We hire out robotics sets to schools, museums and events. We need a small tracked rover with a camera, driven over Wi-Fi by people who lean on it, knock it and jam it, and then sent out again the next day.

1. Volume is 2,000 a year. We can pay about 190 euros each.
2. It must fit a case 250 mm long, 240 mm wide and 170 mm high inside, and weigh no more than 1.8 kg.
3. It carries 0.5 kg on top, also up a 20 degree ramp. It does at least 0.25 m/s on the flat and turns on the spot.
4. It must drive over our course blocks, 120 mm wide and 80 mm high, with a track on each side.
5. It runs 1.5 hours on a charge at an average of 14 W, from an 11.1 V battery. Our chargers give 12.6 V and 1 A through a 5.5 x 2.1 mm plug.
6. It sends live video of the view ahead, 640 x 480 at 30 frames a second. A USB-A socket stays free for add-ons, with room for a plug 18 x 10 mm.
7. It withstands 100 N down anywhere on the top, 50 N against the camera from the front and 50 N against the side of a track unit. A jammed track must not damage the drive.
8. One push from the front stops it. If the radio link is lost, it stops within 1 second.
9. It is used indoors, on dry hard floors and carpet.
10. Our workshop must be able to renew worn track parts and the battery with hand tools, without soldering.
11. The maker is a sheet-metal and turning shop. It does not weld, and the budget covers at most seven moulding tools.

**Design reasoning**

**Eighty millimetres under the body, 170 over all**

The course block and the case fix most of this rover. I size it at the limits: 1.8 kg plus 0.5 kg of load, so 2.3 kg or 23 N.

A low body between the tracks would be simpler and steadier, but it cannot pass over a block 80 mm high. So the body becomes a bridge. Its underside is 94 mm up, and the screw heads beneath it are at 91.6 mm. The motors must not hang in the gap either. A 25 mm gearmotor with its terminals reaches 58 mm inward from its frame, so two of them low down would leave only 36 mm between them. A second chain from high motors to low sprockets would add parts that I can't pay for. I put the drive wheel at the top of a triangular track instead, 109 mm up, with an idler at each lower corner. The motors then lie on the belly plate with 0.5 mm to spare.

The track pads are 36 mm wide and 143 mm apart, which gives 215 mm overall. The ground run is six links of 24 mm. With the tread sweeping round the noses, the length is 226 mm. A seventh link would fill the 250 mm case exactly, so six it is.

**Torque**

Seven teeth at 24 mm pitch advance 168 mm a turn, an effective radius of 26.7 mm. On the 20 degree ramp each track pulls 2.3 x 9.81 x sin 20 / 2 = 3.9 N, or 0.10 N m. The ground run slides on a plastic rail; at a friction of 0.2 that adds 0.2 x 11.3 N x 26.7 mm = 0.06 N m.

Turning on the spot is harder. With a floor friction of 1, the resisting moment is 22.6 N x 0.144 m / 4 = 0.81 N m. Over a track spacing of 179 mm that is 4.5 N a side, or 0.12 N m. The rail adds 0.06 under the pins and as much again where the links' cheeks press on its sides, so it takes 0.24 in all.

A catalogue brushed gearmotor, 75:1 and 120 rpm, is rated at 0.3 N m. The price aim settles the rest: no encoder, no brake (the driver shorts the motor) and no outer bearing. The hub rides on the gearbox shaft alone. A stall of 1 N m pulls 37 N on the track, 13.5 mm from the gearbox face, and bends the 4 mm shaft to about 80 MPa. The torque adds 80 in shear, about 160 together and somewhat more at the flat, which a steel shaft takes. The gearbox bearing wears faster without a support; whether it lasts stays open until its maker gives the permitted side load, and it may need an outer bearing.

**A track that can be mended**

A one-piece rubber belt is quiet, but one tear scraps it. I choose 44 identical links with headed steel pins, so the workshop can change one link. Links are moulded in PA6, with a TPE pad moulded over each and keyed through it. The pins lie bare in the middle, where the wheels take them.

Every wheel, driven or idle, has the same pair of 1.5 mm aluminium discs screwed to a turned hub. That makes 24,000 discs a year from one blanking die.

A seven-sided wheel has a fault: its rim rises and falls by 27.66 - 24.92 = 2.7 mm as it turns, and the rover would nod. So an acetal skid carries the ground run's pins 2 mm below the idlers' pitch circles, and on a flat floor the idlers carry none of the rover's weight. Small road wheels would roll more easily, but each would need an axle and bearings. One skid fits both sides.

Each idler turns on two 686 bearings. Brass sleeves butt inside them and take the force of the M4 axle bolt, with 0.3 mm of end play left. The rear axle moves 5 mm each way in slots, for tension and for closing the track. With the track running it may stand at most about 1.5 mm forward of the middle, or the links touch the outer frame.

**Carrying the tracks without welding**

Each unit has a 2 mm 6061-T6 inner frame, a lower outer frame, two spacers and the skid between them. The belly plate is 5052 sheet, which bends well, with a flange down each side. Two dowels 36 mm apart locate each unit, and an M5 and an M3 screw hold it. The flange holes leave 0.14 mm on the dowels, so a unit can sit about 0.2 degrees out, which the track tolerates.

A 50 N knock at the ground run's pads, about 4 mm above the floor, has a lever of about 90 mm to the flange's bend. That is 4,500 N mm on 62 x 2 mm of sheet, 109 MPa. At the screws it is 50 x 81 = 4,050 N mm, but the holes leave only about 48 mm, which gives 127 MPa. For 100 N on top I take the belly plate as hinged at both flanges, with all the load and 10 N of body at mid-span: 110 x 150 / 4 on 70 x 2 mm gives 88 MPa. The sheet yields at about 190.

The deck screws to the front of the belly plate and its front edge turns up as an apron for the camera. The battery tray screws to the rear. The motors lie in the gap between them.

**The open bay**

The bay is 50 mm high and holds two stacked boards. The lower has the fuse, main switch, motor bridges and 5 V converter. The upper has the Wi-Fi module, USB hub and USB socket. On a dry floor I leave the sides open. The antenna stands outside the metal, on the tray's rear wall, at the other end from the charging socket. The camera sits 15.5 mm left of centre, so that an 18 mm plug passes it by 0.5 mm. Every lead ends in a plug, and none crosses a moving joint.

Wheels and track units are built on the bench. The units are bolted to the belly plate from outside, then each sprocket goes on, then the track, whose last pin is pressed in from between the tracks. The deck goes on from the front and the tray from the rear; boards, battery and top plate follow from above.

**Against the brief**

- Case: met, at 215 mm wide, 152.4 mm high over the screw heads and at most 231 mm long, with the rear axles right back.
- Mass: estimated at 1.5 kg; to be weighed.
- Ramp: torque is met, 0.16 against 0.3 N m. Standing at 20 degrees, with the track half a link on so that only five links lie flat, it would tip only with its centre of mass above 57 / tan 20 = 157 mm, still above the top plate. Grip is to be tested. I expect about 25 degrees loaded; beyond that, a short ground run under a high body can flip backward.
- Speed: 0.31 m/s at 11.1 V. On a nearly empty pack, at 9 V, it comes down to about 0.25; to be tested. If the 120 rpm are without load, the rail's drag leaves 0.23, a miss, and a faster motor is needed.
- Turning on the spot: met on torque, 0.24 against 0.3 N m.
- Block: met, with 142 x 91.6 mm free.
- Running time: 11.1 V x 2.2 Ah / 14 W = 1.7 hours, met with a new pack; below 1.9 Ah it misses and must be renewed. The charging socket suits the chargers and is dead while the rover is on.
- Video: the camera module is rated for it; the Wi-Fi module's USB port, which runs at only 12 Mbit/s, and the radio link are to be tested; if the port is too slow, another module is needed. USB room: 0.5 mm to spare as drawn; the tolerances of camera, boards and plug must be added up to show that it is enough.
- 100 N on top: met in the middle; at the corners, where the push also twists the tray and the belly plate, to be tested. The top plate spans 122 mm between its side posts: 100 x 122 / 4 on 66 x 2 mm gives 69 MPa. At the rear edge the tray floor sees 100 x 41 mm on 96 x 2 mm, 64 MPa, and the plate lies within the length of the ground run, so the push may rock the rover but does not tip it over.
- 50 N on a track unit: met low down at mid-length, 127 against 190 MPa; at a nose the push also twists the unit on its flange, to be tested. At the sprocket, 50 x 32 mm bends the 4 mm shaft to 255 MPa, more at the flat; its steel must be shown to take that, or the hub be supported outside. 50 N on the camera: the apron is hardly loaded, but a push at the camera's top edge pulls about 55 N on each of its two small screws; to be tested.
- Jam: the bridges limit each motor to 1.65 A, about 0.8 N m, and a resettable fuse then cuts it off; to be tested, once the gearbox's permitted peak and the fuse's delay at that current are known.
- Stop: pushing the switch lever back cuts everything. But the lever stands about 12 mm behind the top plate's edge, in a gap of about 10 mm between a post and the camera's spare lead. That is narrower than an adult's finger, so a stop in one push by any hand is missed. Before any rover goes out on hire, it must get a broad push plate ahead of the top plate's edge that throws the lever in one push and keeps a hard shove off the small switch. A chance knock there will stop the rover too. Its guide, its return and its stop have still to be worked out. The lever's tip swings only 6 mm, so the stop must catch the plate in the 3 mm between the lever's middle and its end, and the plate must leave the lever free to be switched on again. Whatever reaches back to the lever must also go on after the lower board, which comes in from above. The model still lacks this push plate. With the power off nothing shorts the motors; whether the gearboxes then hold the rover on the ramp must be worked out. Loss of link brakes the motors after 0.5 s, which leaves 0.5 s to come to rest; to be tested.
- Floors: no seals, so dry use only; carpet is to be tested.
- Repair: met. A battery change means seven screws, which is slow for a hire desk.
- Tools: six moulds and no welding, met.
- Price: not costed against the 190 euros; it needs quotes. The shared disc, the single link mould, the plain gearmotors and the open bay serve it.

design.py (build123d, millimetres) builds the pieces and their assembly, and ends with product, the parts list, where each made piece names the folder of its shop programs. Its other words: bodies: what moves as one, the first standing still; joins: how the copies of a body hold; joints: a tree, each at 0 in the pose drawn; holds_by: the pair that keeps a setting, or hand, or load; flexible: thin and springy; couples: gears, screws, belts and cables; rolls: how it runs on the floor; cables: drawn only; order: each copy with the way it comes from, and how far; show: about six seconds of the product at work; along: threaded on before the wire is fixed; in_place: wound, tied or threaded where it sits; carries: the load of its use; yearly: how many are made in a year; spec: the ratings, loads, sizes and flows of such a product; drives: what moves each axis; tools: tool points with their payload. Part 1 of 2:

FILE: design.py
"""Tracked camera rover: two triangular link tracks, a raised deck with a blue apron, a webcam and an open electronics bay."""

import math

from build123d import *


UP = (Align.CENTER, Align.CENTER, Align.MIN)
DOWN = (Align.CENTER, Align.CENTER, Align.MAX)
SIDES = (-1, 1)  # left, right
SHEET = 2
BEND_R = 2
M3, M3_CLEAR, M4_CLEAR, M5_CLEAR = 3, 3.4, 4.5, 5.5
CLINCH_HOLE, M5_CLINCH_HOLE = 4.2, 6.4  # for self-clinching nuts M3 and M5
ROOT_R = 0.5  # inside corners of mouldings

# Track
TRACK_X = 89.5
PITCH = 24
PAD_W, PAD_L, PAD_T = 36, 23.2, 2
LUG_H, LUG_L, LUG_ROW, LUG_DRAFT = 2.5, 8.5, 5.25, 5
LUG_W, LUG_SWEEP = 3, 4.3
BAR_X, WEDGE_X, WEDGE_L, VEE_TIP, VEE_NOTCH = 4, 10.5, 4.5, 0.5, 3.2
BRIDGE_Z, BRIDGE_T = 4.5, 1.5
KNUCKLE_R, KNUCKLE_W = 2.5, 3.3
INNER_X, OUTER_X = 6.1, 9.7  # inside faces of the two pairs of knuckles
CRANK, LINK_DRAFT = (-8, -2), 0.5  # where along the link a cheek steps from its outer knuckle to its inner one
HORN_H, HORN_FOOT, HORN_TOP = 5, (-1.5, 9.5), (2, 6)  # the guide horn on each cheek
HORN_LEAD, HORN_LEAD_FROM = 1.4, 1.3  # the inside of horn and cheek falls away so far, from this depth on
KEY_D, KEY_HEAD, KEY_HEAD_H, KEY_Y = 3, 5, 0.6, 5.5  # the pad's keys through the bridge
PIN_D, PIN_L, PIN_HEAD, PIN_HEAD_H, PIN_POINT = 2, 28, 3.5, 1.2, 0.3
PIN_TIGHT, PIN_FREE = 1.95, 2.25
LINK_HALF = OUTER_X + KNUCKLE_W
PAD_Z = BRIDGE_Z + BRIDGE_T
TREAD_Z = PAD_Z + PAD_T + LUG_H

# Wheels; along their axes, 0 is the middle of the track and plus is outward
TEETH = 7
TOOTH = 360 / TEETH
WHEEL_R = PITCH / 2 / math.sin(math.radians(TOOTH / 2))
DISC_T, DISC_FLAT_R, DISC_BORE, DISC_TIP_R = 1.5, 27.4, 17.1, 0.8
NOTCH_R, NOTCH_FLANK = 1.1, 28
BEVEL_DEPTH, BEVEL_ANGLE = 1, 30  # the rim's lead-in, on the face toward the cheeks
DISC_SCREW_R, DISC_HOLE = 12.5, 3.2
DISC_WINDOW_R, DISC_WINDOW = 21, 7
HUB_D, HUB_FLANGE_D, HUB_FLANGE_W, LEAD_IN = 17, 32, 8, 0.3
INNER_SCREWS, OUTER_SCREWS, GRUB_TOOTH = (0, 2, 4), (1, 3, 5), 6  # by tooth
IDLER_FROM, IDLER_TO, IDLER_BORE = -10, 7, 11.5
BEARING_BORE, BEARING_D, BEARING_W, BEARING_INNER, BEARING_SHIELD = 6, 13, 5, 8.2, 8.7  # 686-2Z
BEARING_SEAT, BEARING_JOURNAL = BEARING_D - 0.015, BEARING_BORE - 0.02  # N7 for the ring that turns, f7 for the one that stands
SLEEVE_NECK_D, SLEEVE_BORE, SLEEVE_FLANGE_D, SLEEVE_FLANGE_T, END_PLAY = 7.5, 4.1, 10, 0.9, 0.3
DRIVE_SHOULDER, DRIVE_TO, DRIVE_NOSE_D, DRIVE_RELIEF_D = -9.3, 6.2, 10, 5
GRUB_L, GRUB_WELL = 8, 6  # the grub screw lies midway between the discs, down a clearance hole

# The track's path: a pin stands at the apex, and one at each nose a little above its axle
NOSE_ANGLE, SAG_ANGLE, GROUND_LINKS = 2, 4, 6
SAG_STEPS = (1.5, 0.5, -0.5, -1.5)
# The skid holds the ground run's pins SKID_DROP below the idlers' pitch circles, and its ramps are tangent to these.
# So the idlers' corners never lift the rover, and the loop's length changes by only 0.5 from tooth to tooth.
SKID_DROP, SKID_RAMP = 2, 20


def polar(centre, r, degrees):
    return (centre[0] + r * math.cos(math.radians(degrees)), centre[1] + r * math.sin(math.radians(degrees)))


LIFT_ANGLE = math.degrees(math.asin((SKID_DROP + polar((0, WHEEL_R), WHEEL_R, NOSE_ANGLE - TOOTH)[1]) / PITCH))  # of the link between skid and idler
REAR_IDLER = polar(polar((GROUND_LINKS * PITCH / 2, TREAD_Z), PITCH, LIFT_ANGLE), -WHEEL_R, NOSE_ANGLE - TOOTH)
FRONT_IDLER = (-REAR_IDLER[0], REAR_IDLER[1])
RUN_FOOT = polar(REAR_IDLER, WHEEL_R, NOSE_ANGLE + TOOTH)
RUN_CHORD = sum(PITCH * math.cos(math.radians(k * SAG_ANGLE)) for k in SAG_STEPS)
RUN_ANGLE = math.degrees(math.acos((polar((0, 0), WHEEL_R, 90 - TOOTH)[0] - RUN_FOOT[0]) / RUN_CHORD))
DRIVE = (0, polar(polar(RUN_FOOT, RUN_CHORD, RUN_ANGLE), -WHEEL_R, 90 - TOOTH)[1])


def track_pins():
    """The hinge pins (y, z), from the apex down the front, along the ground and up the back."""
    rear = [(k * PITCH, TREAD_Z) for k in range(GROUND_LINKS // 2 + 1)]
    rear += [polar(REAR_IDLER, WHEEL_R, NOSE_ANGLE + k * TOOTH) for k in (-1, 0, 1)]
    for k in SAG_STEPS:
        rear.append(polar(rear[-1], PITCH, RUN_ANGLE + k * SAG_ANGLE))
    return [polar(DRIVE, WHEEL_R, 90), *[(-y, z) for y, z in rear[:0:-1]], *rear]


PINS = track_pins()
LINKS = len(PINS)

# Side frames, (y, z)
FRAME_X, FRAME_GAP, FRAME_R, WINDOW_R = 76, 20, 20, 2
FRAME_WAIST = 5  # the inner frame's upper edges fall in so far at mid-run, clear of the slack track
FRAME_WINDOWS = [
    [(-70, 34), (-58, 34), (-61, 68), (-84, 47), (-70, 47)],
    [(-45, 34), (-15, 34), (-52, 78)],
    [(10, 32), (10, 77.5), (-36.5, 77.5)],
    [(20, 34), (36, 34), (36, 64), (20, 79)],
]
OUTER_R, OUTER_SHOULDER = 18, (44, 55)  # the outer frame passes inside the guide horns, and ends below the sprocket and the flange's screws
OUTER_WINDOWS = [[(y0, 36), (y1, 36), (y1, 63), (y0, 63)] for y0, y1 in ((-43, -15), (3, 35))]
SPACERS = [(44, 62), (-6, 35)]
FLANGE_SCREW, FLANGE_BOLT = (-37, 86), (-6, 85)  # driven from outside into clinch nuts, where a straight driver reaches
DOWELS, DOWEL_D, DOWEL_L, DOWEL_SEAT, DOWEL_HOLE = [(-28, 84), (8, 87)], 3.01, 6, 2.98, 3.15  # 3 m6; they clock the track unit on the flange, whose drilled holes take up 0.1 of error in their distance
TENSION = 5  # the rear axle slides so far each way
FRAME_IN = FRAME_X + SHEET - TRACK_X
FRAME_OUT = FRAME_IN + FRAME_GAP

# Skid, (y, z); the widths are from the middle of the track
SKID_WALL, SKID_DRAFT, SKID_PLAY, SKID_BLEND = 2.4, 1, 0.1, (12, 5)
SKID_NOSE, SKID_NOSE_ANGLE, SKID_END_Z, SKID_BACK = 7, 50, 22.5, (42, 56)
SKID_HALF, SKID_END_HALF, SKID_TAPER = 5.5, 3.3, (47, 55)  # it guides between the cheeks, and its ends run between the discs
SKID_PEG_Y, SKID_PEG_Z, SKID_BOSS_D, SKID_BORE, PEG_D, PEG_HOLE = 38, 28, 7.6, 3, 6, 6.2
SKID_PEGS = [(side * SKID_PEG_Y, SKID_PEG_Z) for side in SIDES]

# Gear motor, 25 mm standard face: two M3 at 17, pilot 7, D shaft 4
GEARBOX_D, GEARBOX_L, CAN_D, CAN_L = 25, 23, 24.4, 31
MOTOR_PILOT, MOTOR_PILOT_H, MOTOR_PILOT_HOLE, MOTOR_SCREW_R, MOTOR_THREAD_L = 7, 2.5, 7.3, 8.5, 4
SHAFT_D, SHAFT_PLAY, SHAFT_L, SHAFT_FLAT, SHAFT_FLAT_L, SHAFT_INSIDE = 4, 0.03, 16, 1.5, 13, 6
SHAFT_END = FRAME_IN - SHEET + SHAFT_L
DRIVE_FROM = SHAFT_END - SHAFT_FLAT_L  # the hub stops on the end of the flat
TAG_R, TAG_L = 8.5, 4

# Body; x and y as in the product
BELLY_Z = 94
BELLY_FRONT, BELLY_REAR, BELLY_TONGUE, FLANGE_FRONT, FLANGE_H, FLANGE_HEEL = -51, 19, 58, -43, 18, (3, 10)
CORNER_R = 4
DECK_Z = BELLY_Z + SHEET
FLOOR_Z = DECK_Z + SHEET
DECK_W, DECK_REAR, APRON_Y, APRON_H, APRON_R, APRON_BEND_R = 140, -11, -73, 27, 7, 3
ROW_X, FRONT_ROW_Y, REAR_ROW_Y = (-47, -18.5, 18.5, 47), -18, 13.5
FRONT_ROW = [(x, FRONT_ROW_Y) for x in ROW_X]
REAR_ROW = [(x, REAR_ROW_Y) for x in ROW_X]
BAY_H = 50
TOP_Z = FLOOR_Z + BAY_H
POST_ROW_Y = -59
CORNER_POSTS = [(side * 64, POST_ROW_Y) for side in SIDES]
SIDE_POSTS = [(side * 61, FRONT_ROW_Y) for side in SIDES]
CENTRE_POST = (0, POST_ROW_Y)
POSTS = [*CORNER_POSTS, *SIDE_POSTS, CENTRE_POST]
TOP_W, TOP_FRONT, TOP_R = 138, -66, 5
TRAY_W, TRAY_FRONT, TRAY_REAR, EAR_W = 96, 8, 60, 106
WALL_W, WALL_STEP, LIP_W, LIP_L, LIP_Y = 132, 9, 22, 18, 48  # the battery lifts out between the two lips
LIP_NUTS = [(side * (WALL_W - LIP_W) / 2, LIP_Y) for side in SIDES]
BATTERY_W, BATTERY_L, BATTERY_H = 76, 34, 27
BATTERY_Y = TRAY_REAR - SHEET - BATTERY_L / 2
STRAP_W, STRAP_T, STRAP_SLOT = 12, 1.2, (3, 14)
STRAP_Z = FLOOR_Z + BATTERY_H / 2
FLOOR_SLOTS = [(side * (BATTERY_W + STRAP_SLOT[0]) / 2, BATTERY_Y) for side in SIDES]  # for the strap that runs over the battery
JACK_X, JACK_Z, JACK_HOLE, JACK_L = -54, 133, 8.3, 13  # DC socket 5.5 x 2.1
SMA_X, SMA_D, SMA_PITCH, SMA_HOLE, SMA_AF, SMA_NUT_T, SMA_L, SMA_TAIL = 54, 6.35, 25.4 / 36, 6.6, 8, 2, 9, (3.2, 10)  # RP-SMA bulkhead socket, 1/4-36
ANTENNA_D, ANTENNA_L, ANTENNA_GRIP = 9.5, 30, 4

# Camera; z is the line of sight, and 0 the seam of the shells
CAMERA_X, CAMERA_Z = -15.5, 115
CAMERA_W, CAMERA_H, CAMERA_FRONT, CAMERA_BACK = 50, 38, 12, 9
CAMERA_WALL, CAMERA_SIDE_R, CAMERA_EDGE_R, CAMERA_DRAFT = 2, 5, 1, 1
TONGUE_W, TONGUE_H, SEAM_PLAY = 0.9, 1.2, 0.2
CAMERA_BOSSES, CAMERA_MOUNTS = [(16.5, 10.5), (-16.5, -10.5)], [(-8, 3), (8, 3)]  # a driver reaches the mounts over the driver board
BOSS_D, BOSS_PILOT, TAPPING_CLEAR = 4.6, 1.7, 2.5
WELL_D, WELL_OUTSIDE, WELL_FLOOR, MOUNT_H = 4.8, 7.6, 1.4, 6.5
MIC_AT, MIC_HOLE = (17.5, -10.5), 1.5
LEAD_AT, LEAD_D, GROMMET_SLOT, GROMMET_LIP = (-9, 12), 3, (8, 5), 1  # the slot passes the lead's 6 x 3 plug
BEZEL_D, BEZEL_HOLE, BEZEL_PROUD, BEZEL_DISH, BEZEL_FLANGE_D, BEZEL_FLANGE_T = 31.4, 31.7, 0.5, 1.4, 33.1, 1.2
BEZEL_FLANGE_H = 28  # the flange is cut off above and below, clear of the shell's fillets
RING_D, RING_CREST_D, RING_BORE, RING_DISH = 24, 21.5, 14.1, 0.6
MODULE_W, MODULE_H, HOLDER_D, LENS_D, APERTURE = 40, 28, 16, 13.6, 2.5

# Boards; x and y as in the product
BOARD_T, BOARD_HOLE, BOARD_CORNER_R = 1.6, 3.2, 1.5
DRIVER_STANDOFF, CONTROLLER_STANDOFF = 15, 25
DRIVER_Z = FLOOR_Z + DRIVER_STANDOFF
DRIVER_TOP = DRIVER_Z + BOARD_T
CONTROLLER_Z = DRIVER_TOP + CONTROLLER_STANDOFF
BOARD_X, BOARD_REAR, BOARD_CUT = 60.5, -13.5, (7.5, 12.5)
DRIVER_FRONT, CONTROLLER_FRONT, CONTROLLER_LEFT, POST_HOLE = -66, -61, 6.5, 8
BOARD_STUDS = [(56.5, -52), (11, -41), (-46, -60)]
DRIVER_HOLES = [*FRONT_ROW, *BOARD_STUDS]
CONTROLLER_HOLES = [FRONT_ROW[-1], *BOARD_STUDS[:2]]
DRIVER_SCREWS = [at for at in DRIVER_HOLES if at not in CONTROLLER_HOLES]
HEADER_AT, HEADER_PINS, HEADER_PITCH, HEADER_PIN, HEADER_HOLE = (42.5, -58.5), 12, 2.54, 0.64, 1
HEADER_SOCKET_H, HEADER_PLUGGED, TAIL_L = 8.5, 6, 3
USB_AT, USB_W, USB_H, USB_L, USB_BACK, USB_SHELL, USB_RAISED = (19, -49), 13.1, 5.7, 14, 1, 0.3, 1.3
USB_PINS, USB_LEGS = [(x, 0) for x in (-3.5, -1, 1, 3.5)], [(side * 6.57, -2.71) for side in SIDES]
USB_PIN_HOLE, USB_LEG_HOLE = 0.95, 2.3
WIFI_AT, WIFI_BOARD, WIFI_CAN, WIFI_CAN_AT = (24, -23.4), (18, 19.2, 0.8), (15.6, 13.6, 2.4), (0, -1.8)  # ESP32-S3-WROOM-1U
UFL_AT, UFL_D, UFL_H, UFL_PLUG_D, UFL_MATED, COAX_D = (-6, 7.14), 2, 1.25, 3, 2.5, 1.13  # its U.FL socket
SWITCH_AT, SWITCH_CASE, SWITCH_BUSH, SWITCH_PITCH, SWITCH_HOLE = (-56.5, -49), (7, 13, 10.5), (6, 9), 4.7, 1.8
SWITCH_PIVOT, SWITCH_LEVER, SWITCH_CAP, SWITCH_THROW = 17.5, 14.5, (4.4, 9), 24
# JST XH and VH: pitch, pin, hole, wall beyond the end pins, depth, socket height, mated height
XH, VH = (2.5, 0.64, 1, 2.45, 5.75, 7, 9.8), (3.96, 1.14, 1.7, 1.95, 8.5, 10.9, 16.5)
PLUG_WALL, PLUG_FLOOR, PLUG_GRIP = 0.6, 2, 0.04
BATTERY_SOCKET, CHARGE_SOCKET, CAMERA_SOCKET = (-30, -29), (-46, -29), (CAMERA_X, -43)
MOTOR_SOCKETS = [(side * 6, -32) for side in SIDES]

# Leads
WIRE_D, BATTERY_WIRE_D, BATTERY_LEADS, WIRE_ARCH = 1.4, 2, (-30, 31), 11
HANK_AT, HANK_R, HANK_TURNS, HANK_RISE = (-37, -50.5), 13, 3, 3
HANK_Z = CAMERA_Z + LEAD_AT[1]
TIE_W, TIE_T, TIE_HEAD, TIE_SPAN, TIE_HOLE = 2.5, 1, 4.5, 4, 3
TIE_AT = (HANK_AT[0], DRIVER_FRONT + TIE_SPAN + TIE_T / 2)


def row(count, pitch, at=(0, 0)):
    return [(at[0] + (k - (count - 1) / 2) * pitch, at[1]) for k in range(count)]


def shifted(points, by):
    return [(x + by[0], y + by[1]) for x, y in points]


def mirrored(points):
    return [(-x, y) for x, y in points[::-1]]


def teeth_at(r, teeth):
    return [polar((0, 0), r, k * TOOTH) for k in teeth]


def drill(places, d):
    """Holes along z through the piece that is being built."""
    with Locations(*places):
        Hole(d / 2)


# Track: x across, z outward from the line of the pins; the V points to -y


def link_body():
    """A link without its holes: two cranked cheeks under a bridge, each with a guide horn that leads the discs and the skid in."""
    reach = PITCH / 2 + KNUCKLE_R + 1
    inside = [(INNER_X, reach), (INNER_X, CRANK[1]), (OUTER_X, CRANK[0]), (OUTER_X, -reach)]
    cheek = inside + shifted(inside[::-1], (KNUCKLE_W, 0))
    shoulder = [(PITCH / 2, 0), polar((PITCH / 2, 0), KNUCKLE_R, 45), (PAD_L / 2, BRIDGE_Z)]
    lead_in = [(INNER_X, -HORN_LEAD_FROM), (INNER_X + HORN_LEAD, -HORN_H)]
    with BuildPart() as link:
        with BuildSketch(Plane.XY.offset(BRIDGE_Z)):
            Polygon(*cheek, align=None)
            Polygon(*mirrored(cheek), align=None)
        extrude(amount=BRIDGE_Z + HORN_H + 1, dir=(0, 0, -1), taper=LINK_DRAFT)
        with BuildSketch(Plane.YZ):
            SlotCenterToCenter(PITCH, 2 * KNUCKLE_R)
            Polygon(*shoulder, *mirrored(shoulder), align=None)
            Polygon((HORN_FOOT[0], -KNUCKLE_R), *[(y, -HORN_H) for y in HORN_TOP], (HORN_FOOT[1], -KNUCKLE_R), align=None)
        extrude(amount=PAD_W / 2, both=True, mode=Mode.INTERSECT)
        with BuildSketch(Plane.XZ):
            Polygon(*lead_in, *mirrored(lead_in), align=None)
        extrude(amount=reach, both=True, mode=Mode.SUBTRACT)
        with Locations((0, 0, BRIDGE_Z)):
            Box(2 * LINK_HALF, PAD_L, BRIDGE_T, align=UP)
        underside = link.faces().filter_by(Plane.XY).filter_by_position(Axis.Z, BRIDGE_Z, BRIDGE_Z).sort_by(SortBy.AREA)[-1]
        fillet(underside.edges().filter_by(Axis.X, reverse=True), ROOT_R)
    return link.part


def pad_keys():
    with BuildPart() as keys:
        with Locations(*[(0, side * KEY_Y, BRIDGE_Z) for side in SIDES]):
            Cylinder(KEY_D / 2, BRIDGE_T, align=UP)
            Cylinder(KEY_HEAD / 2, KEY_HEAD_H, align=UP)
    return keys.part


def make_track_link():
    with BuildPart() as link:
        add(link_body())
        add(pad_keys(), mode=Mode.SUBTRACT)
        for y, d in ((-PITCH / 2, PIN_TIGHT), (PITCH / 2, PIN_FREE)):
            with Locations((0, y, 0)):
                Cylinder(d / 2, PAD_W, rotation=(0, 90, 0), mode=Mode.SUBTRACT)
    return link.part


def make_tread_pad():
    tip, heel = -LUG_L / 2, LUG_L / 2
    arm = [(VEE_TIP, tip), (VEE_TIP + LUG_SWEEP, heel), (VEE_TIP + LUG_SWEEP - LUG_W, heel)]
    vee = [*arm, (0, heel - VEE_NOTCH), *mirrored(arm)]
    bar = [(BAR_X, tip), (BAR_X + LUG_W, tip), (BAR_X + LUG_W + LUG_SWEEP, heel), (BAR_X + LUG_SWEEP, heel)]
    wedge = [(WEDGE_X, tip), (WEDGE_X + LUG_W, tip), (WEDGE_X + LUG_W, tip + WEDGE_L), (WEDGE_X + LUG_SWEEP * WEDGE_L / LUG_L, tip + WEDGE_L)]
    with BuildPart() as pad:
        with Locations((0, 0, PAD_Z)):
            Box(PAD_W, PAD_L, PAD_T, align=UP)
        with BuildSketch(Plane.XY.offset(PAD_Z + PAD_T)):
            with Locations((0, -LUG_ROW), (0, LUG_ROW)):
                for lug in (vee, bar, wedge, mirrored(bar), mirrored(wedge)):
                    Polygon(*lug, align=None)
        extrude(amount=LUG_H, taper=LUG_DRAFT)
        add(pad_keys())
    return pad.part


def make_track_pins():
    """The hinge pins of one track, which the wheels mesh with."""
    with BuildPart() as pins:  # 22 separate pins as one copy, and their knurl, 2.2 across and 3 long under the head, left plain
        with Locations(*PINS):
            Cylinder(PIN_HEAD / 2, PIN_HEAD_H, align=DOWN)
            Cylinder(PIN_D / 2, PIN_L, align=UP)
        fillet(pins.edges().group_by(Axis.Z)[0], 0.75 * PIN_HEAD_H)
        chamfer(pins.edges().group_by(Axis.Z)[-1], PIN_POINT)
    return pins.part


# Wheels


def disc_outline():
    """Corners (x, y, radius) of the sprocket: a heptagon with a notch for a pin at each corner."""
    flank, half = math.radians(NOTCH_FLANK), math.radians(TOOTH / 2)
    root = WHEEL_R - NOTCH_R / math.sin(flank)
    tip = polar((root, 0), (DISC_FLAT_R - root * math.cos(half)) / math.cos(flank - half), NOTCH_FLANK)
    tip_r, tip_angle = math.hypot(*tip), math.degrees(math.atan2(tip[1], tip[0]))
    notch = [(tip_r, -tip_angle, DISC_TIP_R), (root, 0, NOTCH_R), (tip_r, tip_angle, DISC_TIP_R)]
    return [(*polar((0, 0), r, k * TOOTH + angle), corner) for k in range(TEETH) for r, angle, corner in notch]


BEVEL_RUN = 1 / math.tan(math.radians(BEVEL_ANGLE))
DISC_HOLES = teeth_at(DISC_SCREW_R, range(TEETH))
DISC_WINDOWS = teeth_at(DISC_WINDOW_R, [k + 0.5 for k in range(TEETH)])
HUB_HOLES = teeth_at(DISC_SCREW_R, sorted(INNER_SCREWS + OUTER_SCREWS))


def make_sprocket_disc():
    with BuildPart() as disc:
        with BuildSketch() as outline:
            Polygon(*[corner[:2] for corner in disc_outline()], align=None)
            fillet([v for v in outline.vertices() if Vector(v).length < WHEEL_R], NOTCH_R)
            fillet([v for v in outline.vertices() if Vector(v).length > WHEEL_R], DISC_TIP_R)
        extrude(amount=DISC_T)
        with BuildSketch():
            RegularPolygon(DISC_FLAT_R + (DISC_T - BEVEL_DEPTH) * BEVEL_RUN, TEETH, major_radius=False)
        extrude(amount=DISC_T, taper=90 - BEVEL_ANGLE, mode=Mode.INTERSECT)
        drill([(0, 0)], DISC_BORE)
        drill(DISC_HOLES, DISC_HOLE)
        drill(DISC_WINDOWS, DISC_WINDOW)
    return disc.part


def hub_body(start, end):
    """The flange between the two discs, and the pilots that centre them."""
    with BuildPart() as hub:
        Cylinder(HUB_FLANGE_D / 2, HUB_FLANGE_W)
        with Locations((0, 0, start)):
            Cylinder(HUB_D / 2, end - start, align=UP)
        rims = hub.edges().filter_by(GeomType.CIRCLE)
        chamfer([*rims.group_by(SortBy.RADIUS)[-1], rims.sort_by(Axis.Z)[0], rims.sort_by(Axis.Z)[-1]], LEAD_IN)
        drill(HUB_HOLES, M3)
    return hub.part


def make_idler_hub():
    with BuildPart() as hub:
        add(hub_body(IDLER_FROM, IDLER_TO))
        drill([(0, 0)], IDLER_BORE)
        with Locations(Plane.XY.offset(IDLER_TO), -Plane.XY.offset(IDLER_FROM)):
            CounterSinkHole(BEARING_SEAT / 2, BEARING_SEAT / 2 + LEAD_IN, BEARING_W, 90)
    return hub.part


def make_drive_hub():
    """It rides on the gearbox's shaft alone. The D bore carries the torque; the grub screw takes up its play and keeps the hub on."""
    with BuildPart() as hub:
        add(hub_body(DRIVE_SHOULDER, DRIVE_TO))
        with Locations((0, 0, DRIVE_FROM)):
            Cylinder(DRIVE_NOSE_D / 2, DRIVE_SHOULDER - DRIVE_FROM, align=UP)
        with BuildSketch(Plane.XY.offset(DRIVE_FROM).rotated((0, 0, GRUB_TOOTH * TOOTH))):
            Circle(SHAFT_D / 2)
            with Locations((SHAFT_FLAT, 0)):
                Rectangle(SHAFT_D, SHAFT_D, align=(Align.MIN, Align.CENTER), mode=Mode.SUBTRACT)
        extrude(amount=DRIVE_TO - DRIVE_FROM, mode=Mode.SUBTRACT)
        with Locations((0, 0, DRIVE_FROM)):
            Cone(SHAFT_D / 2 + LEAD_IN, 0, SHAFT_D / 2 + LEAD_IN, align=UP, mode=Mode.SUBTRACT)
        with Locations((0, 0, DRIVE_TO)):
            Cylinder(DRIVE_RELIEF_D / 2, DRIVE_TO - SHAFT_END, align=DOWN, mode=Mode.SUBTRACT)
        with Locations(Rot(0, 0, GRUB_TOOTH * TOOTH) * Pos(HUB_FLANGE_D / 2, 0, 0) * Rot(0, 90, 0)):
            CounterBoreHole(M3 / 2, M3_CLEAR / 2, GRUB_WELL, HUB_FLANGE_D / 2)
    return hub.part


SLEEVE_L, SLEEVE_SHOULDER = FRAME_GAP / 2, IDLER_FROM - FRAME_IN - END_PLAY / 2


def ring(outside, bore, length):
    with BuildPart() as tube:
        Cylinder(outside / 2, length, align=UP)
        drill([(0, 0)], bore)
    return tube.part


def make_end_sleeve():
    """Half an idler's axle. Two butt in the middle and take the bolt's force, so the bearings are not clamped; the flange bridges the frame's slot."""
    with BuildPart() as sleeve:
        Cylinder(SLEEVE_FLANGE_D / 2, SLEEVE_FLANGE_T, align=UP)
        Cylinder(SLEEVE_NECK_D / 2, SLEEVE_SHOULDER, align=UP)
        Cylinder(BEARING_JOURNAL / 2, SLEEVE_L, align=UP)
        chamfer(sleeve.edges().sort_by(Axis.Z)[-1], LEAD_IN / 2)
        drill([(0, 0)], SLEEVE_BORE)
    return sleeve.part


# Skid and side frames: drawn flat, x and y being the product's y and z

SOLE_Z = TREAD_Z + PIN_D / 2
SKID_TOE = polar(REAR_IDLER, WHEEL_R - PIN_D / 2, SKID_RAMP - 90)
SKID_HEEL = (SKID_TOE[0] - (SKID_TOE[1] - SOLE_Z) / math.tan(math.radians(SKID_RAMP)), SOLE_Z)
SKID_TIP = polar(SKID_TOE, SKID_NOSE, SKID_NOSE_ANGLE)


def skid_outline():
    end = [SKID_HEEL, SKID_TOE, SKID_TIP, (SKID_TIP[0], SKID_END_Z), (SKID_BACK[1], SKID_END_Z), (SKID_BACK[0], SKID_PEG_Z)]
    with BuildSketch() as outline:
        Polygon(*end, *mirrored(end), align=None)
        for (_, z), r in zip(end, SKID_BLEND):
            fillet(outline.vertices().filter_by_position(Axis.Y, z - 0.01, z + 0.01), r)
    return outline.sketch


def make_track_skid():
    """The rail on which the ground run's pins slide: a runner under a web, and two bosses whose pegs sit in both frames. z = 0 is the middle of the track."""
    plan = [(SKID_TIP[0], 0), (SKID_TIP[0], SKID_END_HALF), (SKID_TAPER[1], SKID_END_HALF), (SKID_TAPER[0], SKID_HALF)]
    slope = math.tan(math.radians(SKID_DRAFT))
    with BuildPart() as skid:
        extrude(skid_outline(), amount=SKID_HALF, taper=SKID_DRAFT)
        extrude(Pos(0, SKID_WALL, SKID_WALL / 2) * skid_outline(), amount=SKID_HALF, taper=-SKID_DRAFT, mode=Mode.SUBTRACT)
        with BuildSketch(Plane.XZ):
            Polygon(*plan, *mirrored(plan), align=None)
        extrude(amount=-SKID_PEG_Z, mode=Mode.INTERSECT)
        mirror(about=Plane.XY)
        for plane, frame in ((Plane.XY, FRAME_OUT), (-Plane.XY, -FRAME_IN)):
            boss, peg = frame - SKID_PLAY, frame + SHEET - SKID_PLAY
            with Locations(*SKID_PEGS), Locations(plane):
                Cone(SKID_BOSS_D / 2, SKID_BOSS_D / 2 - slope * boss, boss, align=UP)
                with Locations((0, 0, boss)):
                    Cylinder(PEG_D / 2, SHEET - LEAD_IN, align=UP)
                with Locations((0, 0, peg)):
                    Cone(PEG_D / 2, PEG_D / 2 - LEAD_IN, LEAD_IN, align=DOWN)
                Cone(SKID_BORE / 2, SKID_BORE / 2 + slope * peg, peg, align=UP, mode=Mode.SUBTRACT)
    return skid.part


MOTOR_SCREWS = [(side * MOTOR_SCREW_R, 0) for side in SIDES]


def frame_plate(upper_corners, margin, openings):
    with BuildPart() as plate:
        with BuildSketch():
            Polygon(FRONT_IDLER, REAR_IDLER, *upper_corners, align=None)
            offset(amount=margin)
            with BuildSketch(mode=Mode.SUBTRACT) as windows:
                for corners in openings:
                    Polygon(*corners, align=None)
                fillet(windows.vertices(), WINDOW_R)
            with Locations(REAR_IDLER):
                SlotCenterToCenter(2 * TENSION, M4_CLEAR, mode=Mode.SUBTRACT)
        extrude(amount=SHEET)
        drill([FRONT_IDLER], M4_CLEAR)
        drill(SPACERS, M3_CLEAR)
        drill(SKID_PEGS, PEG_HOLE)
    return plate.part


def make_inner_frame():
    run = Edge.make_line(REAR_IDLER, DRIVE)
    waist = tuple(run @ 0.5 + FRAME_WAIST * (run % 0.5).rotate(Axis.Z, 90))[:2]
    with BuildPart() as frame:
        add(frame_plate([waist, DRIVE, *mirrored([waist])], FRAME_R, FRAME_WINDOWS))
        drill([DRIVE], MOTOR_PILOT_HOLE)
        drill([FLANGE_SCREW, *shifted(MOTOR_SCREWS, DRIVE)], M3_CLEAR)
        drill([FLANGE_BOLT], M5_CLEAR)
        drill(DOWELS, DOWEL_SEAT)
    return frame.part


def make_outer_frame():
    return frame_plate([OUTER_SHOULDER, *mirrored([OUTER_SHOULDER])], OUTER_R, OUTER_WINDOWS)


# Body: each plate has its underside at z = 0


def bent_section(plane, outside, inside, radius):
    """The section of a bent plate, from the corners of its two faces."""
    with BuildSketch(plane) as section:
        Polygon(*outside, *inside[::-1], align=None)
        for corners, r in ((inside, radius), (outside, radius + SHEET)):
            fillet([v for v in section.vertices() if any(math.dist((v.X, v.Y), c) < 0.01 for c in corners[1:-1])], r)
    return section.sketch


FLANGE_HOLES = [(FLANGE_SCREW, CLINCH_HOLE), (FLANGE_BOLT, M5_CLINCH_HOLE), *[(at, DOWEL_HOLE) for at in DOWELS]]


def make_belly_plate():
    foot, wall = SHEET - FLANGE_H, FRAME_X - SHEET
    outside = [(-FRAME_X, foot), (-FRAME_X, SHEET), (FRAME_X, SHEET), (FRAME_X, foot)]
    inside = [(-wall, foot), (-wall, 0), (wall, 0), (wall, foot)]
    with BuildPart() as belly:
        extrude(bent_section(Plane.XZ.offset(-BELLY_REAR), outside, inside, BEND_R), amount=BELLY_REAR - FLANGE_FRONT, dir=(0, -1, 0))
        with BuildSketch(Plane.YZ) as flange:
            Polygon((FLANGE_FRONT, SHEET), (FLANGE_FRONT, foot), (FLANGE_HEEL[0], foot), (BELLY_REAR, SHEET - FLANGE_HEEL[1]), (BELLY_REAR, SHEET), align=None)
            fillet([v for v in flange.vertices() if v.Y < 0], CORNER_R)
            for (y, z), d in FLANGE_HOLES:
                with Locations((y, z - BELLY_Z)):
                    Circle(d / 2, mode=Mode.SUBTRACT)
        extrude(amount=FRAME_X, both=True, mode=Mode.INTERSECT)
        with BuildSketch():
            with Locations((0, FLANGE_FRONT)):
                RectangleRounded(2 * BELLY_TONGUE, 2 * (FLANGE_FRONT - BELLY_FRONT), CORNER_R)
        extrude(amount=SHEET)
        drill([*FRONT_ROW, *REAR_ROW, *SIDE_POSTS], M3_CLEAR)
    return belly.part


DECK_STUDS = [CENTRE_POST, *BOARD_STUDS]
APRON_HOLES = shifted(CAMERA_MOUNTS, (CAMERA_X, CAMERA_Z - DECK_Z))


def make_deck():
    outside = [(DECK_REAR, 0), (APRON_Y, 0), (APRON_Y, APRON_H)]
    inside = [(DECK_REAR, SHEET), (APRON_Y + SHEET, SHEET), (APRON_Y + SHEET, APRON_H)]
    with BuildPart() as deck:
        extrude(bent_section(Plane.YZ, outside, inside, APRON_BEND_R), amount=DECK_W / 2, both=True)
        fillet(deck.edges().filter_by(Axis.Y).group_by(Axis.Z)[-1], APRON_R)
        fillet(deck.edges().filter_by(Axis.Z).group_by(Axis.Y)[-1], CORNER_R)
        drill([*FRONT_ROW, *CORNER_POSTS, *SIDE_POSTS], M3_CLEAR)
        drill(DECK_STUDS, M3)
        with BuildSketch(Plane.XZ):
            with Locations(*APRON_HOLES):
                Circle(TAPPING_CLEAR / 2)
        extrude(amount=-APRON_Y, mode=Mode.SUBTRACT)
    return deck.part


TRAY_H = TOP_Z - DECK_Z
STRAP_SLOTS = [(side * (BATTERY_W + STRAP_SLOT[0]) / 2, STRAP_Z - DECK_Z) for side in SIDES]
WALL_EDGE = [(TRAY_W / 2, WALL_STEP), (WALL_W / 2, WALL_STEP), (WALL_W / 2, TRAY_H), (WALL_W / 2 - LIP_W, TRAY_H), (WALL_W / 2 - LIP_W, TRAY_H - WALL_STEP)]  # (x, height)


def make_battery_tray():
    wall, lip = TRAY_REAR - SHEET, TRAY_REAR - LIP_L
    outside = [(REAR_ROW_Y, 0), (TRAY_REAR, 0), (TRAY_REAR, TRAY_H), (lip, TRAY_H)]
    inside = [(REAR_ROW_Y, SHEET), (wall, SHEET), (wall, TRAY_H - SHEET), (lip, TRAY_H - SHEET)]
    with BuildPart() as tray:
        extrude(bent_section(Plane.YZ, outside, inside, BEND_R), amount=WALL_W / 2, both=True)
        with BuildSketch(Plane.XZ) as rear:
            Polygon((TRAY_W / 2, 0), *WALL_EDGE, *mirrored(WALL_EDGE), (-TRAY_W / 2, 0), align=None)
            fillet(rear.vertices().filter_by_position(Axis.Y, SHEET, TRAY_H - SHEET), WINDOW_R)
        extrude(amount=-TRAY_REAR, mode=Mode.INTERSECT)
        fillet(tray.edges().filter_by(Axis.Z).filter_by_position(Axis.Y, lip, lip), CORNER_R)
        with BuildSketch():
            with Locations((0, REAR_ROW_Y)):
                RectangleRounded(EAR_W, 2 * (REAR_ROW_Y - TRAY_FRONT), CORNER_R)
        extrude(amount=SHEET)
        drill(REAR_ROW, CLINCH_HOLE)
        with BuildSketch():
            with Locations(*FLOOR_SLOTS):
                RectangleRounded(*STRAP_SLOT, SHEET / 4)
        extrude(amount=SHEET, mode=Mode.SUBTRACT)
        with Locations(*[(*at, TRAY_H) for at in LIP_NUTS]):
            Hole(CLINCH_HOLE / 2, SHEET)
        with BuildSketch(Plane.XZ):
            with Locations(*STRAP_SLOTS):
                RectangleRounded(*STRAP_SLOT, SHEET / 4)
            with Locations((JACK_X, JACK_Z - DECK_Z)):
                Circle(JACK_HOLE / 2)
            with Locations((SMA_X, JACK_Z - DECK_Z)):
                Circle(SMA_HOLE / 2)
        extrude(amount=-TRAY_REAR, mode=Mode.SUBTRACT)
    return tray.part


def make_top_plate():
    with BuildPart() as top:
        with BuildSketch():
            with Locations((0, (TOP_FRONT + TRAY_REAR) / 2)):
                RectangleRounded(TOP_W, TRAY_REAR - TOP_FRONT, TOP_R)
        extrude(amount=SHEET)
        drill([*POSTS, *LIP_NUTS], M3_CLEAR)
    return top.part


# Camera


def camera_block(depth, wall=0):
    """One shell's outside, or with wall its room: from the seam to z = depth, rounded at the upright edges."""
    with BuildPart() as block:
        with BuildSketch():
            Rectangle(CAMERA_W - 2 * wall, CAMERA_H - 2 * wall)
        extrude(amount=abs(depth) - wall, dir=(0, 0, math.copysign(1, depth)), taper=CAMERA_DRAFT)
        fillet([e for e in block.edges().filter_by(Axis.Y) if abs(e.center().Z) > 1], CAMERA_SIDE_R - wall)
        fillet([e for e in block.edges() if abs(e.center().Z) > 1 and abs(e.center().Y) > CAMERA_H / 4], CAMERA_EDGE_R)
    return block.part


def roots(shell, z):
    """The edges where the bosses stand on a shell's floor."""
    return [e for e in shell.edges().filter_by(GeomType.CIRCLE).filter_by_position(Axis.Z, z - 0.01, z + 0.01) if e.radius > BOSS_PILOT]


def make_camera_front():
    rebate = CAMERA_WALL - TONGUE_W - SEAM_PLAY
    with BuildPart() as shell:
        add(camera_block(CAMERA_FRONT))
        add(camera_block(CAMERA_FRONT, CAMERA_WALL), mode=Mode.SUBTRACT)
        Box(CAMERA_W - 2 * rebate, CAMERA_H - 2 * rebate, TONGUE_H + 2 * SEAM_PLAY, align=UP, mode=Mode.SUBTRACT)
        with Locations(*CAMERA_BOSSES):
            Cone(BOSS_D / 2 - 0.1, BOSS_D / 2 + 0.1, CAMERA_FRONT - CAMERA_WALL, align=UP)
            Cone(BOSS_PILOT / 2 + 0.1, BOSS_PILOT / 2 - 0.1, CAMERA_FRONT - CAMERA_WALL, align=UP, mode=Mode.SUBTRACT)
        fillet(roots(shell, CAMERA_FRONT - CAMERA_WALL), ROOT_R)
        drill([(0, 0)], BEZEL_HOLE)
        drill([MIC_AT], MIC_HOLE)
    return shell.part


def camera_wells():
    """The pockets in the back that take the heads of the shells' screws."""
    with BuildPart() as wells:
        with Locations(*[(*at, -CAMERA_BACK) for at in CAMERA_BOSSES]):
            Cone(WELL_D / 2 + 0.1, WELL_D / 2, CAMERA_BACK - BOARD_T - WELL_FLOOR, align=UP)
    return wells.part


def make_camera_back():
    room_w, room_h = CAMERA_W - 2 * CAMERA_WALL, CAMERA_H - 2 * CAMERA_WALL
    with BuildPart() as shell:
        add(camera_block(-CAMERA_BACK))
        add(camera_block(-CAMERA_BACK, CAMERA_WALL), mode=Mode.SUBTRACT)
        with BuildSketch():
            Rectangle(room_w + 2 * TONGUE_W, room_h + 2 * TONGUE_W)
            Rectangle(room_w, room_h, mode=Mode.SUBTRACT)
        extrude(amount=TONGUE_H)
        with Locations(*[(*at, CAMERA_WALL / 2 - CAMERA_BACK) for at in CAMERA_BOSSES]):
            Cone(WELL_OUTSIDE / 2 + 0.1, WELL_OUTSIDE / 2, CAMERA_BACK - CAMERA_WALL / 2 - BOARD_T, align=UP)
        with Locations(*[(*at, -CAMERA_BACK) for at in CAMERA_MOUNTS]):
            Cone(BOSS_D / 2 + 0.1, BOSS_D / 2 - 0.1, MOUNT_H, align=UP)
        fillet(roots(shell, CAMERA_WALL - CAMERA_BACK), ROOT_R)
        add(camera_wells(), mode=Mode.SUBTRACT)
        drill(CAMERA_BOSSES, TAPPING_CLEAR)
        drill(CAMERA_MOUNTS, BOSS_PILOT)
        with BuildSketch(Plane.XY.offset(-CAMERA_BACK)):
            with Locations(LEAD_AT):
                SlotOverall(*GROMMET_SLOT)
        extrude(amount=CAMERA_WALL, mode=Mode.SUBTRACT)
    return shell.part


BEZEL_BACK = -CAMERA_WALL - BEZEL_FLANGE_T


def make_camera_bezel():
    """z = 0 is the shell's face: a dished rim, a groove, and a ring that falls to the lens."""
    rim, ring_r, crest = BEZEL_D / 2, RING_D / 2, RING_CREST_D / 2
    with BuildPart() as bezel:
        with BuildSketch(Plane.XZ):
            with BuildLine():
                RadiusArc((ring_r, -BEZEL_PROUD), (crest, BEZEL_PROUD), -1.3)
                Polyline((crest, BEZEL_PROUD), (RING_BORE / 2, -RING_DISH), (RING_BORE / 2, BEZEL_BACK), (rim, BEZEL_BACK), (rim, 0))
                RadiusArc((rim, 0), (rim - BEZEL_PROUD, BEZEL_PROUD), -BEZEL_PROUD)
                Polyline((rim - BEZEL_PROUD, BEZEL_PROUD), (ring_r + BEZEL_PROUD, -BEZEL_DISH), (ring_r, -BEZEL_DISH), (ring_r, -BEZEL_PROUD))
            make_face()
        revolve(axis=Axis.Z)
        with BuildSketch(Plane.XY.offset(BEZEL_BACK)):
            Circle(BEZEL_FLANGE_D / 2)
            Rectangle(BEZEL_FLANGE_D + 1, BEZEL_FLANGE_H, mode=Mode.INTERSECT)
            Circle(RING_D / 2, mode=Mode.SUBTRACT)
        extrude(amount=BEZEL_FLANGE_T)
    return bezel.part


LEAD_SOCKET = (6, 3, 3)


def make_camera_module():
    """The webcam's board with its microphone and the socket for its lead."""
    with BuildPart() as module:
        Box(MODULE_W, MODULE_H, BOARD_T, align=DOWN)
        drill(CAMERA_BOSSES, TAPPING_CLEAR)
        with Locations(MIC_AT):
            Cylinder(2, 3, align=UP)
        with Locations((*LEAD_AT, -BOARD_T)):
            Box(*LEAD_SOCKET, align=DOWN)
    return module.part


def make_grommet():
    """Moulded on the camera's lead; z = 0 is the outside of the wall that it sits in."""
    with BuildPart() as grommet:
        with BuildSketch():
            SlotOverall(*GROMMET_SLOT)
        extrude(amount=CAMERA_WALL)
        with BuildSketch(Plane.XY.offset(-GROMMET_LIP), Plane.XY.offset(CAMERA_WALL)):
            SlotOverall(*[size + 2 * GROMMET_LIP for size in GROMMET_SLOT])
        extrude(amount=GROMMET_LIP)
        drill([(0, 0)], LEAD_D)
    return grommet.part


def make_camera_lens():
    face = CAMERA_FRONT - RING_DISH
    with BuildPart() as lens:
        Cylinder(HOLDER_D / 2, CAMERA_FRONT + BEZEL_BACK - SEAM_PLAY, align=UP)
        Cylinder(LENS_D / 2, face, align=UP)
        with Locations((0, 0, face)):
            Cone(APERTURE, LENS_D / 2 - 0.5, 0.8, align=DOWN, mode=Mode.SUBTRACT)
            Cylinder(APERTURE / 2, 2, align=DOWN, mode=Mode.SUBTRACT)
    return lens.part


# Boards

BOARD_CUT_CORNER = [(BOARD_X, BOARD_REAR - BOARD_CUT[1]), (BOARD_X - BOARD_CUT[0], BOARD_REAR)]
DRIVER_OUTLINE = [(-BOARD_X, DRIVER_FRONT), (BOARD_X, DRIVER_FRONT), *BOARD_CUT_CORNER, *mirrored(BOARD_CUT_CORNER)]
CONTROLLER_OUTLINE = [(CONTROLLER_LEFT, CONTROLLER_FRONT), (BOARD_X, CONTROLLER_FRONT), *BOARD_CUT_CORNER, (CONTROLLER_LEFT, BOARD_REAR)]
SWITCH_PINS = [(0, k * SWITCH_PITCH) for k in (-1, 0, 1)]
SOCKETS = [(VH, 2, BATTERY_SOCKET), (XH, 3, CHARGE_SOCKET), (XH, 4, CAMERA_SOCKET), *[(XH, 2, at) for at in MOTOR_SOCKETS]]


def bare_board(corners, holes):
    with BuildPart() as board:
        with BuildSketch() as outline:
            Polygon(*corners, align=None)
            fillet(outline.vertices(), BOARD_CORNER_R)
        extrude(amount=BOARD_T)
        drill(holes, BOARD_HOLE)
        drill(row(HEADER_PINS, HEADER_PITCH, HEADER_AT), HEADER_HOLE)
    return board.part


def make_driver_board():
    with BuildPart() as board:
        add(bare_board(DRIVER_OUTLINE, DRIVER_HOLES))
        drill([CENTRE_POST], POST_HOLE)
        drill([TIE_AT], TIE_HOLE)
        drill(shifted(SWITCH_PINS, SWITCH_AT), SWITCH_HOLE)
        for (pitch, _, hole, *_), poles, at in SOCKETS:
            drill(row(poles, pitch, at), hole)
    return board.part


def make_controller_board():
    with BuildPart() as board:
        add(bare_board(CONTROLLER_OUTLINE, CONTROLLER_HOLES))
        drill(shifted(USB_PINS, USB_AT), USB_PIN_HOLE)
        drill(shifted(USB_LEGS, USB_AT), USB_LEG_HOLE)
    return board.part


# Bought electrical parts; those on a board seat on z = 0


def make_usb_shell():
    """Hangs under the board, its mouth toward -y."""
    with BuildPart() as shell:
        with BuildSketch(Plane.XZ.offset(-USB_BACK)):
            with Locations((0, -USB_RAISED - USB_H / 2)):
                RectangleRounded(USB_W, USB_H, 0.6)
                Rectangle(USB_W - 2 * USB_SHELL, USB_H - 2 * USB_SHELL, mode=Mode.SUBTRACT)
        extrude(amount=USB_L)
        with BuildSketch(Plane.XZ.offset(USB_L - USB_BACK - USB_SHELL)):
            with Locations((0, -USB_RAISED - USB_H / 2)):
                Rectangle(USB_W - 2, USB_H + 1.4)  # the four lips that guide the plug
                Rectangle(USB_W + 1.4, USB_H - 1.6)
                Rectangle(USB_W - 2 * USB_SHELL, USB_H - 2 * USB_SHELL, mode=Mode.SUBTRACT)
        extrude(amount=USB_SHELL)
        with Locations(*[(*at, TAIL_L) for at in USB_LEGS]):
            Box(USB_SHELL, USB_LEG_HOLE - 0.1, TAIL_L + USB_RAISED + 2, align=DOWN)
        Box(USB_W - 4, 2 * USB_BACK, USB_RAISED + USB_SHELL, align=DOWN, mode=Mode.SUBTRACT)  # room for the pins
    return shell.part


def make_usb_tongue():
    with BuildPart() as tongue:
        with Locations((0, USB_BACK, -USB_RAISED - USB_SHELL)):
            Box(USB_W - 2 * USB_SHELL, 5, USB_H - 2 * USB_SHELL, align=(Align.CENTER, Align.MAX, Align.MAX))
        with Locations((0, USB_BACK, -USB_RAISED - USB_H + 2 * USB_SHELL + 0.3)):
            Box(11.1, USB_L - 0.5, 1.84, align=(Align.CENTER, Align.MAX, Align.MIN))
        with Locations(*[(*at, TAIL_L) for at in USB_PINS]):
            Box(0.6, 0.6, TAIL_L + USB_RAISED + USB_SHELL, align=DOWN)
    return tongue.part


HEADER_REACH = CONTROLLER_STANDOFF - HEADER_SOCKET_H + HEADER_PLUGGED


def make_header_bar():
    with BuildPart() as bar:
        with Locations(*row(HEADER_PINS, HEADER_PITCH)):
            Box(HEADER_PITCH, HEADER_PITCH, HEADER_PITCH, align=DOWN)
            Box(HEADER_PIN, HEADER_PIN, HEADER_PITCH, align=DOWN, mode=Mode.SUBTRACT)
    return bar.part


def make_header_pin():
    with BuildPart() as pin:
        with Locations((0, 0, TAIL_L)):
            Box(HEADER_PIN, HEADER_PIN, TAIL_L + HEADER_REACH, align=DOWN)
    return pin.part


def make_header_socket():
    with BuildPart() as socket:
        Box(HEADER_PINS * HEADER_PITCH, HEADER_PITCH, HEADER_SOCKET_H, align=UP)
        with Locations(*row(HEADER_PINS, HEADER_PITCH)):
            Box(HEADER_PIN, HEADER_PIN, TAIL_L, align=DOWN)
            with Locations((0, 0, HEADER_SOCKET_H)):
                Box(HEADER_PIN, HEADER_PIN, HEADER_PLUGGED + 0.5, align=DOWN, mode=Mode.SUBTRACT)
    return socket.part


def make_plug(series, poles, grip=PLUG_GRIP):
    """A crimp housing as it sits in its socket, with the rib that keys it."""
    pitch, _, _, end, depth, _, mated = series
    with BuildPart() as plug:
        with Locations((0, 0, PLUG_FLOOR)):
            Box((poles - 1) * pitch + 2 * (end - PLUG_WALL), depth - 2 * PLUG_WALL + grip, mated - PLUG_FLOOR, align=UP)
            with Locations((0, (PLUG_WALL - depth) / 2)):
                Box(pitch / 2, PLUG_WALL, mated - PLUG_FLOOR, align=UP)
    return plug.part


def make_socket(series, poles):
    pitch, pin, _, end, depth, height, _ = series
    with BuildPart() as socket:
        Box((poles - 1) * pitch + 2 * end, depth, height, align=UP)
        add(make_plug(series, poles, 0), mode=Mode.SUBTRACT)
        with Locations(*row(poles, pitch)):
            Box(pin, pin, TAIL_L, align=DOWN)
    return socket.part


def make_wifi_module():
    """Hangs under the board, with its screening can and the socket for the antenna's lead."""
    with BuildPart() as module:
        Box(*WIFI_BOARD, align=DOWN)
        with Locations((*WIFI_CAN_AT, -WIFI_BOARD[2])):
            Box(*WIFI_CAN, align=DOWN)
        with Locations((*UFL_AT, -WIFI_BOARD[2])):
            Cylinder(UFL_D / 2, UFL_H, align=DOWN)
    return module.part


UFL_BARREL = 4


def make_antenna_plug():
    """z = 0 is the foot of the socket that it sits on; the lead leaves toward +y."""
    with BuildPart() as plug:
        with Locations((0, 0, -UFL_MATED)):
            Cylinder(UFL_PLUG_D / 2, UFL_MATED - LEAD_IN, align=UP)
            Box(UFL_D, UFL_BARREL, UFL_MATED / 2, align=(Align.CENTER, Align.MIN, Align.MIN))
        Cylinder((UFL_D - PLUG_GRIP) / 2, UFL_H, align=DOWN, mode=Mode.SUBTRACT)
    return plug.part


def make_antenna_socket():
    """z = 0 is the inside of the wall."""
    with BuildPart() as socket:
        with Locations((0, 0, -SMA_NUT_T)):
            add(hexagon(SMA_AF, SMA_NUT_T, 0))
        Cylinder(SMA_D / 2, SMA_L, align=UP)
        Cylinder(SMA_TAIL[0] / 2, SMA_TAIL[1], align=DOWN)
    return socket.part

def make_antenna():
    """z = 0 is the end of the socket that it is screwed onto."""
    with BuildPart() as antenna:
        with Locations((0, 0, -ANTENNA_GRIP)):
            Cylinder(ANTENNA_D / 2, ANTENNA_L, align=UP)
        fillet(antenna.edges().sort_by(Axis.Z)[-1], ANTENNA_D / 3)
        Cylinder(SMA_D / 2, ANTENNA_GRIP, align=DOWN, mode=Mode.SUBTRACT)
    return antenna.part


def make_switch_case():
    with BuildPart() as case:
        Box(*SWITCH_CASE, align=UP)
        with Locations((0, 0, SWITCH_CASE[2])):
            Cylinder(SWITCH_BUSH[0] / 2, SWITCH_BUSH[1], align=UP)
        with Locations((0, 0, SWITCH_PIVOT)):
            Sphere(2.03, mode=Mode.SUBTRACT)
            Cone(1.6, 2.3, SWITCH_CASE[2] + SWITCH_BUSH[1] - SWITCH_PIVOT, align=UP, mode=Mode.SUBTRACT)
        with Locations(*SWITCH_PINS):
            Box(1.5, 0.8, TAIL_L, align=DOWN)
    return case.part


def make_switch_lever():
    """About its pivot, with the red sleeve."""
    with BuildPart() as lever:
        Sphere(2)
        Cylinder(1.2, SWITCH_LEVER - 1, align=UP)
        with Locations((0, 0, SWITCH_LEVER)):
            Cylinder(SWITCH_CAP[0] / 2, SWITCH_CAP[1], align=DOWN)
        fillet(lever.edges().filter_by(GeomType.CIRCLE).group_by(SortBy.RADIUS)[-1], 0.9)
    return lever.part


def make_gear_motor():
    """The gearbox's face is z = 0."""
    back = -GEARBOX_L - CAN_L
    with BuildPart() as motor:
        Cylinder(GEARBOX_D / 2, GEARBOX_L, align=DOWN)
        Cylinder(CAN_D / 2, -back, align=DOWN)
        Cylinder(MOTOR_PILOT / 2, MOTOR_PILOT_H, align=UP)
        with Locations((0, 0, back)):
            Cylinder(3.2, 2, align=DOWN)  # rear bearing
            with Locations((-TAG_R, 0), (TAG_R, 0)):
                Box(0.5, 2, TAG_L, align=DOWN)
        with Locations((0, 0, -SHAFT_INSIDE)):
            Cylinder(SHAFT_D / 2 + SHAFT_PLAY / 2, SHAFT_L, align=UP, mode=Mode.SUBTRACT)
        with Locations(*MOTOR_SCREWS):
            Cylinder(M3 / 2, MOTOR_THREAD_L, align=DOWN, mode=Mode.SUBTRACT)
    return motor.part


def make_motor_shaft():
    with BuildPart() as shaft:
        with Locations((0, 0, SHAFT_L)):
            Cylinder((SHAFT_D - SHAFT_PLAY) / 2, SHAFT_L + SHAFT_INSIDE, align=DOWN)
        chamfer(shaft.edges().sort_by(Axis.Z)[-1], LEAD_IN)
        with Locations((SHAFT_FLAT, 0, SHAFT_L)):
            Box(SHAFT_D, SHAFT_D, SHAFT_FLAT_L, align=(Align.MIN, Align.CENTER, Align.MAX), mode=Mode.SUBTRACT)
    return shaft.part


def make_battery():
    with BuildPart() as pack:
        Box(BATTERY_W, BATTERY_L, BATTERY_H, align=UP)
        fillet(pack.edges().filter_by(Axis.X), BEND_R + 1)
    return pack.part


def make_battery_strap():
    """Round the battery and through the tray's wall."""
    with BuildPart() as strap:
        with BuildSketch():
            with Locations((0, SHEET / 2)):
                RectangleRounded(BATTERY_W + 2 * STRAP_T, BATTERY_L + SHEET + 2 * STRAP_T, STRAP_T)
                Rectangle(BATTERY_W, BATTERY_L + SHEET, mode=Mode.SUBTRACT)
        extrude(amount=STRAP_W / 2, both=True)
    return strap.part


def make_top_strap():
    """Pulled tight over the battery, across the first strap and through the tray's floor."""
    flank, cross = BATTERY_W / 2, STRAP_W / 2
    side = [(flank, -BATTERY_H / 2 - SHEET), (flank, -cross - 2 * STRAP_T), (flank + STRAP_T, -cross), (flank + STRAP_T, cross), (flank, cross + 2 * STRAP_T), (flank, BATTERY_H / 2)]
    with BuildPart() as strap:
        with BuildSketch(Plane.XZ):
            Polygon(*side, *mirrored(side), align=None)
            offset(amount=STRAP_T)
            Polygon(*side, *mirrored(side), align=None, mode=Mode.SUBTRACT)
        extrude(amount=STRAP_W / 2, both=True)
    return strap.part


def make_cable_tie():
    """Through the driver board and round its front edge, over the turns of the camera's spare lead; z = 0 is the board's underside."""
    height = HANK_Z + HANK_TURNS * HANK_RISE + TIE_T - DRIVER_Z
    with BuildPart() as tie:
        with BuildSketch(Plane.YZ):
            with Locations((TIE_SPAN / 2, height / 2)):
                RectangleRounded(TIE_SPAN + 2 * TIE_T, height + 2 * TIE_T, TIE_T)
                Rectangle(TIE_SPAN, height, mode=Mode.SUBTRACT)
        extrude(amount=TIE_W / 2, both=True)
        with Locations((0, TIE_SPAN / 2, height)):
            Box(TIE_HEAD, TIE_HEAD, TIE_HEAD - TIE_T, align=UP)
    return tie.part


def make_charge_socket():
    with BuildPart() as jack:
        Cylinder(5, 2, align=UP)
        Cylinder(4, 8, align=DOWN)
        Cylinder(3.25, JACK_L, align=DOWN)
        with Locations((0, 0, 2)):
            Cylinder(2.8, 9, align=DOWN, mode=Mode.SUBTRACT)
        Cylinder(1, 8, align=DOWN)
    return jack.part


# Standard parts


def hexagon(across_flats, height, bore):
    with BuildPart() as part:
        Cylinder(0.59 * across_flats, height, align=UP)
        chamfer(part.edges().filter_by(GeomType.CIRCLE), 0.08 * across_flats)
        with BuildSketch():
            RegularPolygon(across_flats / 2, 6, major_radius=False, rotation=30)
        extrude(amount=height, mode=Mode.INTERSECT)
        if bore:
            drill([(0, 0)], bore)
    return part.part


def make_standoff(length):
    return hexagon(5.5, length, M3)  # a long one is tapped 10 deep from each end


STUD_L = 6


def make_stud_standoff():
    with BuildPart() as standoff:
        add(hexagon(5.5, CONTROLLER_STANDOFF, 0))
        Cylinder(M3 / 2, STUD_L, align=DOWN)
        with Locations((0, 0, CONTROLLER_STANDOFF)):
            Hole(M3 / 2, STUD_L)
    return standoff.part


def make_button_screw(d, length):
    """ISO 7380."""
    head, height, key = {3: (5.7, 1.65, 2), 5: (9.5, 2.75, 3)}[d]
    with BuildPart() as screw:
        with BuildSketch(Plane.XZ):
            with BuildLine():
                Polyline((0.2 * head, height), (0, height), (0, -length), (0.38 * d, -length), (d / 2, 0.12 * d - length), (d / 2, 0), (head / 2, 0), (head / 2, 0.15 * height))
                RadiusArc((head / 2, 0.15 * height), (0.2 * head, height), -0.6 * head)
            make_face()
        revolve(axis=Axis.Z)
        with BuildSketch(Plane.XY.offset(height)):
            RegularPolygon(key / 2, 6, major_radius=False)
        extrude(amount=-0.6 * height, mode=Mode.SUBTRACT)
    return screw.part


def make_pan_screw(d, length):
    """ISO 7045, or a tapping screw with the same head."""
    head, height = {2.2: (4.2, 1.8), 3: (5.6, 2.4), 4: (8, 3.1)}[d]
    with BuildPart() as screw:
        Cylinder(head / 2, height, align=UP)
        fillet(screw.edges().sort_by(Axis.Z)[-1], 0.55 * height)
        Cylinder(d / 2, length, align=DOWN)
        chamfer(screw.edges().sort_by(Axis.Z)[0], 0.12 * d)
        with BuildSketch(Plane.XY.offset(height)):
            Rectangle(d, d / 5)
            Rectangle(d / 5, d)
        extrude(amount=-height / 2, mode=Mode.SUBTRACT)
    return screw.part


def make_grub_screw():
    with BuildPart() as screw:
        Cylinder(M3 / 2, GRUB_L, align=DOWN)
        chamfer(screw.edges().sort_by(Axis.Z)[0], 0.36)
        with BuildSketch():
            RegularPolygon(0.75, 6, major_radius=False)
        extrude(amount=-2.3, mode=Mode.SUBTRACT)
    return screw.part


def make_locknut():
    with BuildPart() as nut:
        add(hexagon(7, 3.2, 0))
        Cylinder(3.3, 5, align=UP)
        fillet(nut.edges().sort_by(Axis.Z)[-1], 0.6)
        drill([(0, 0)], 4)
    return nut.part
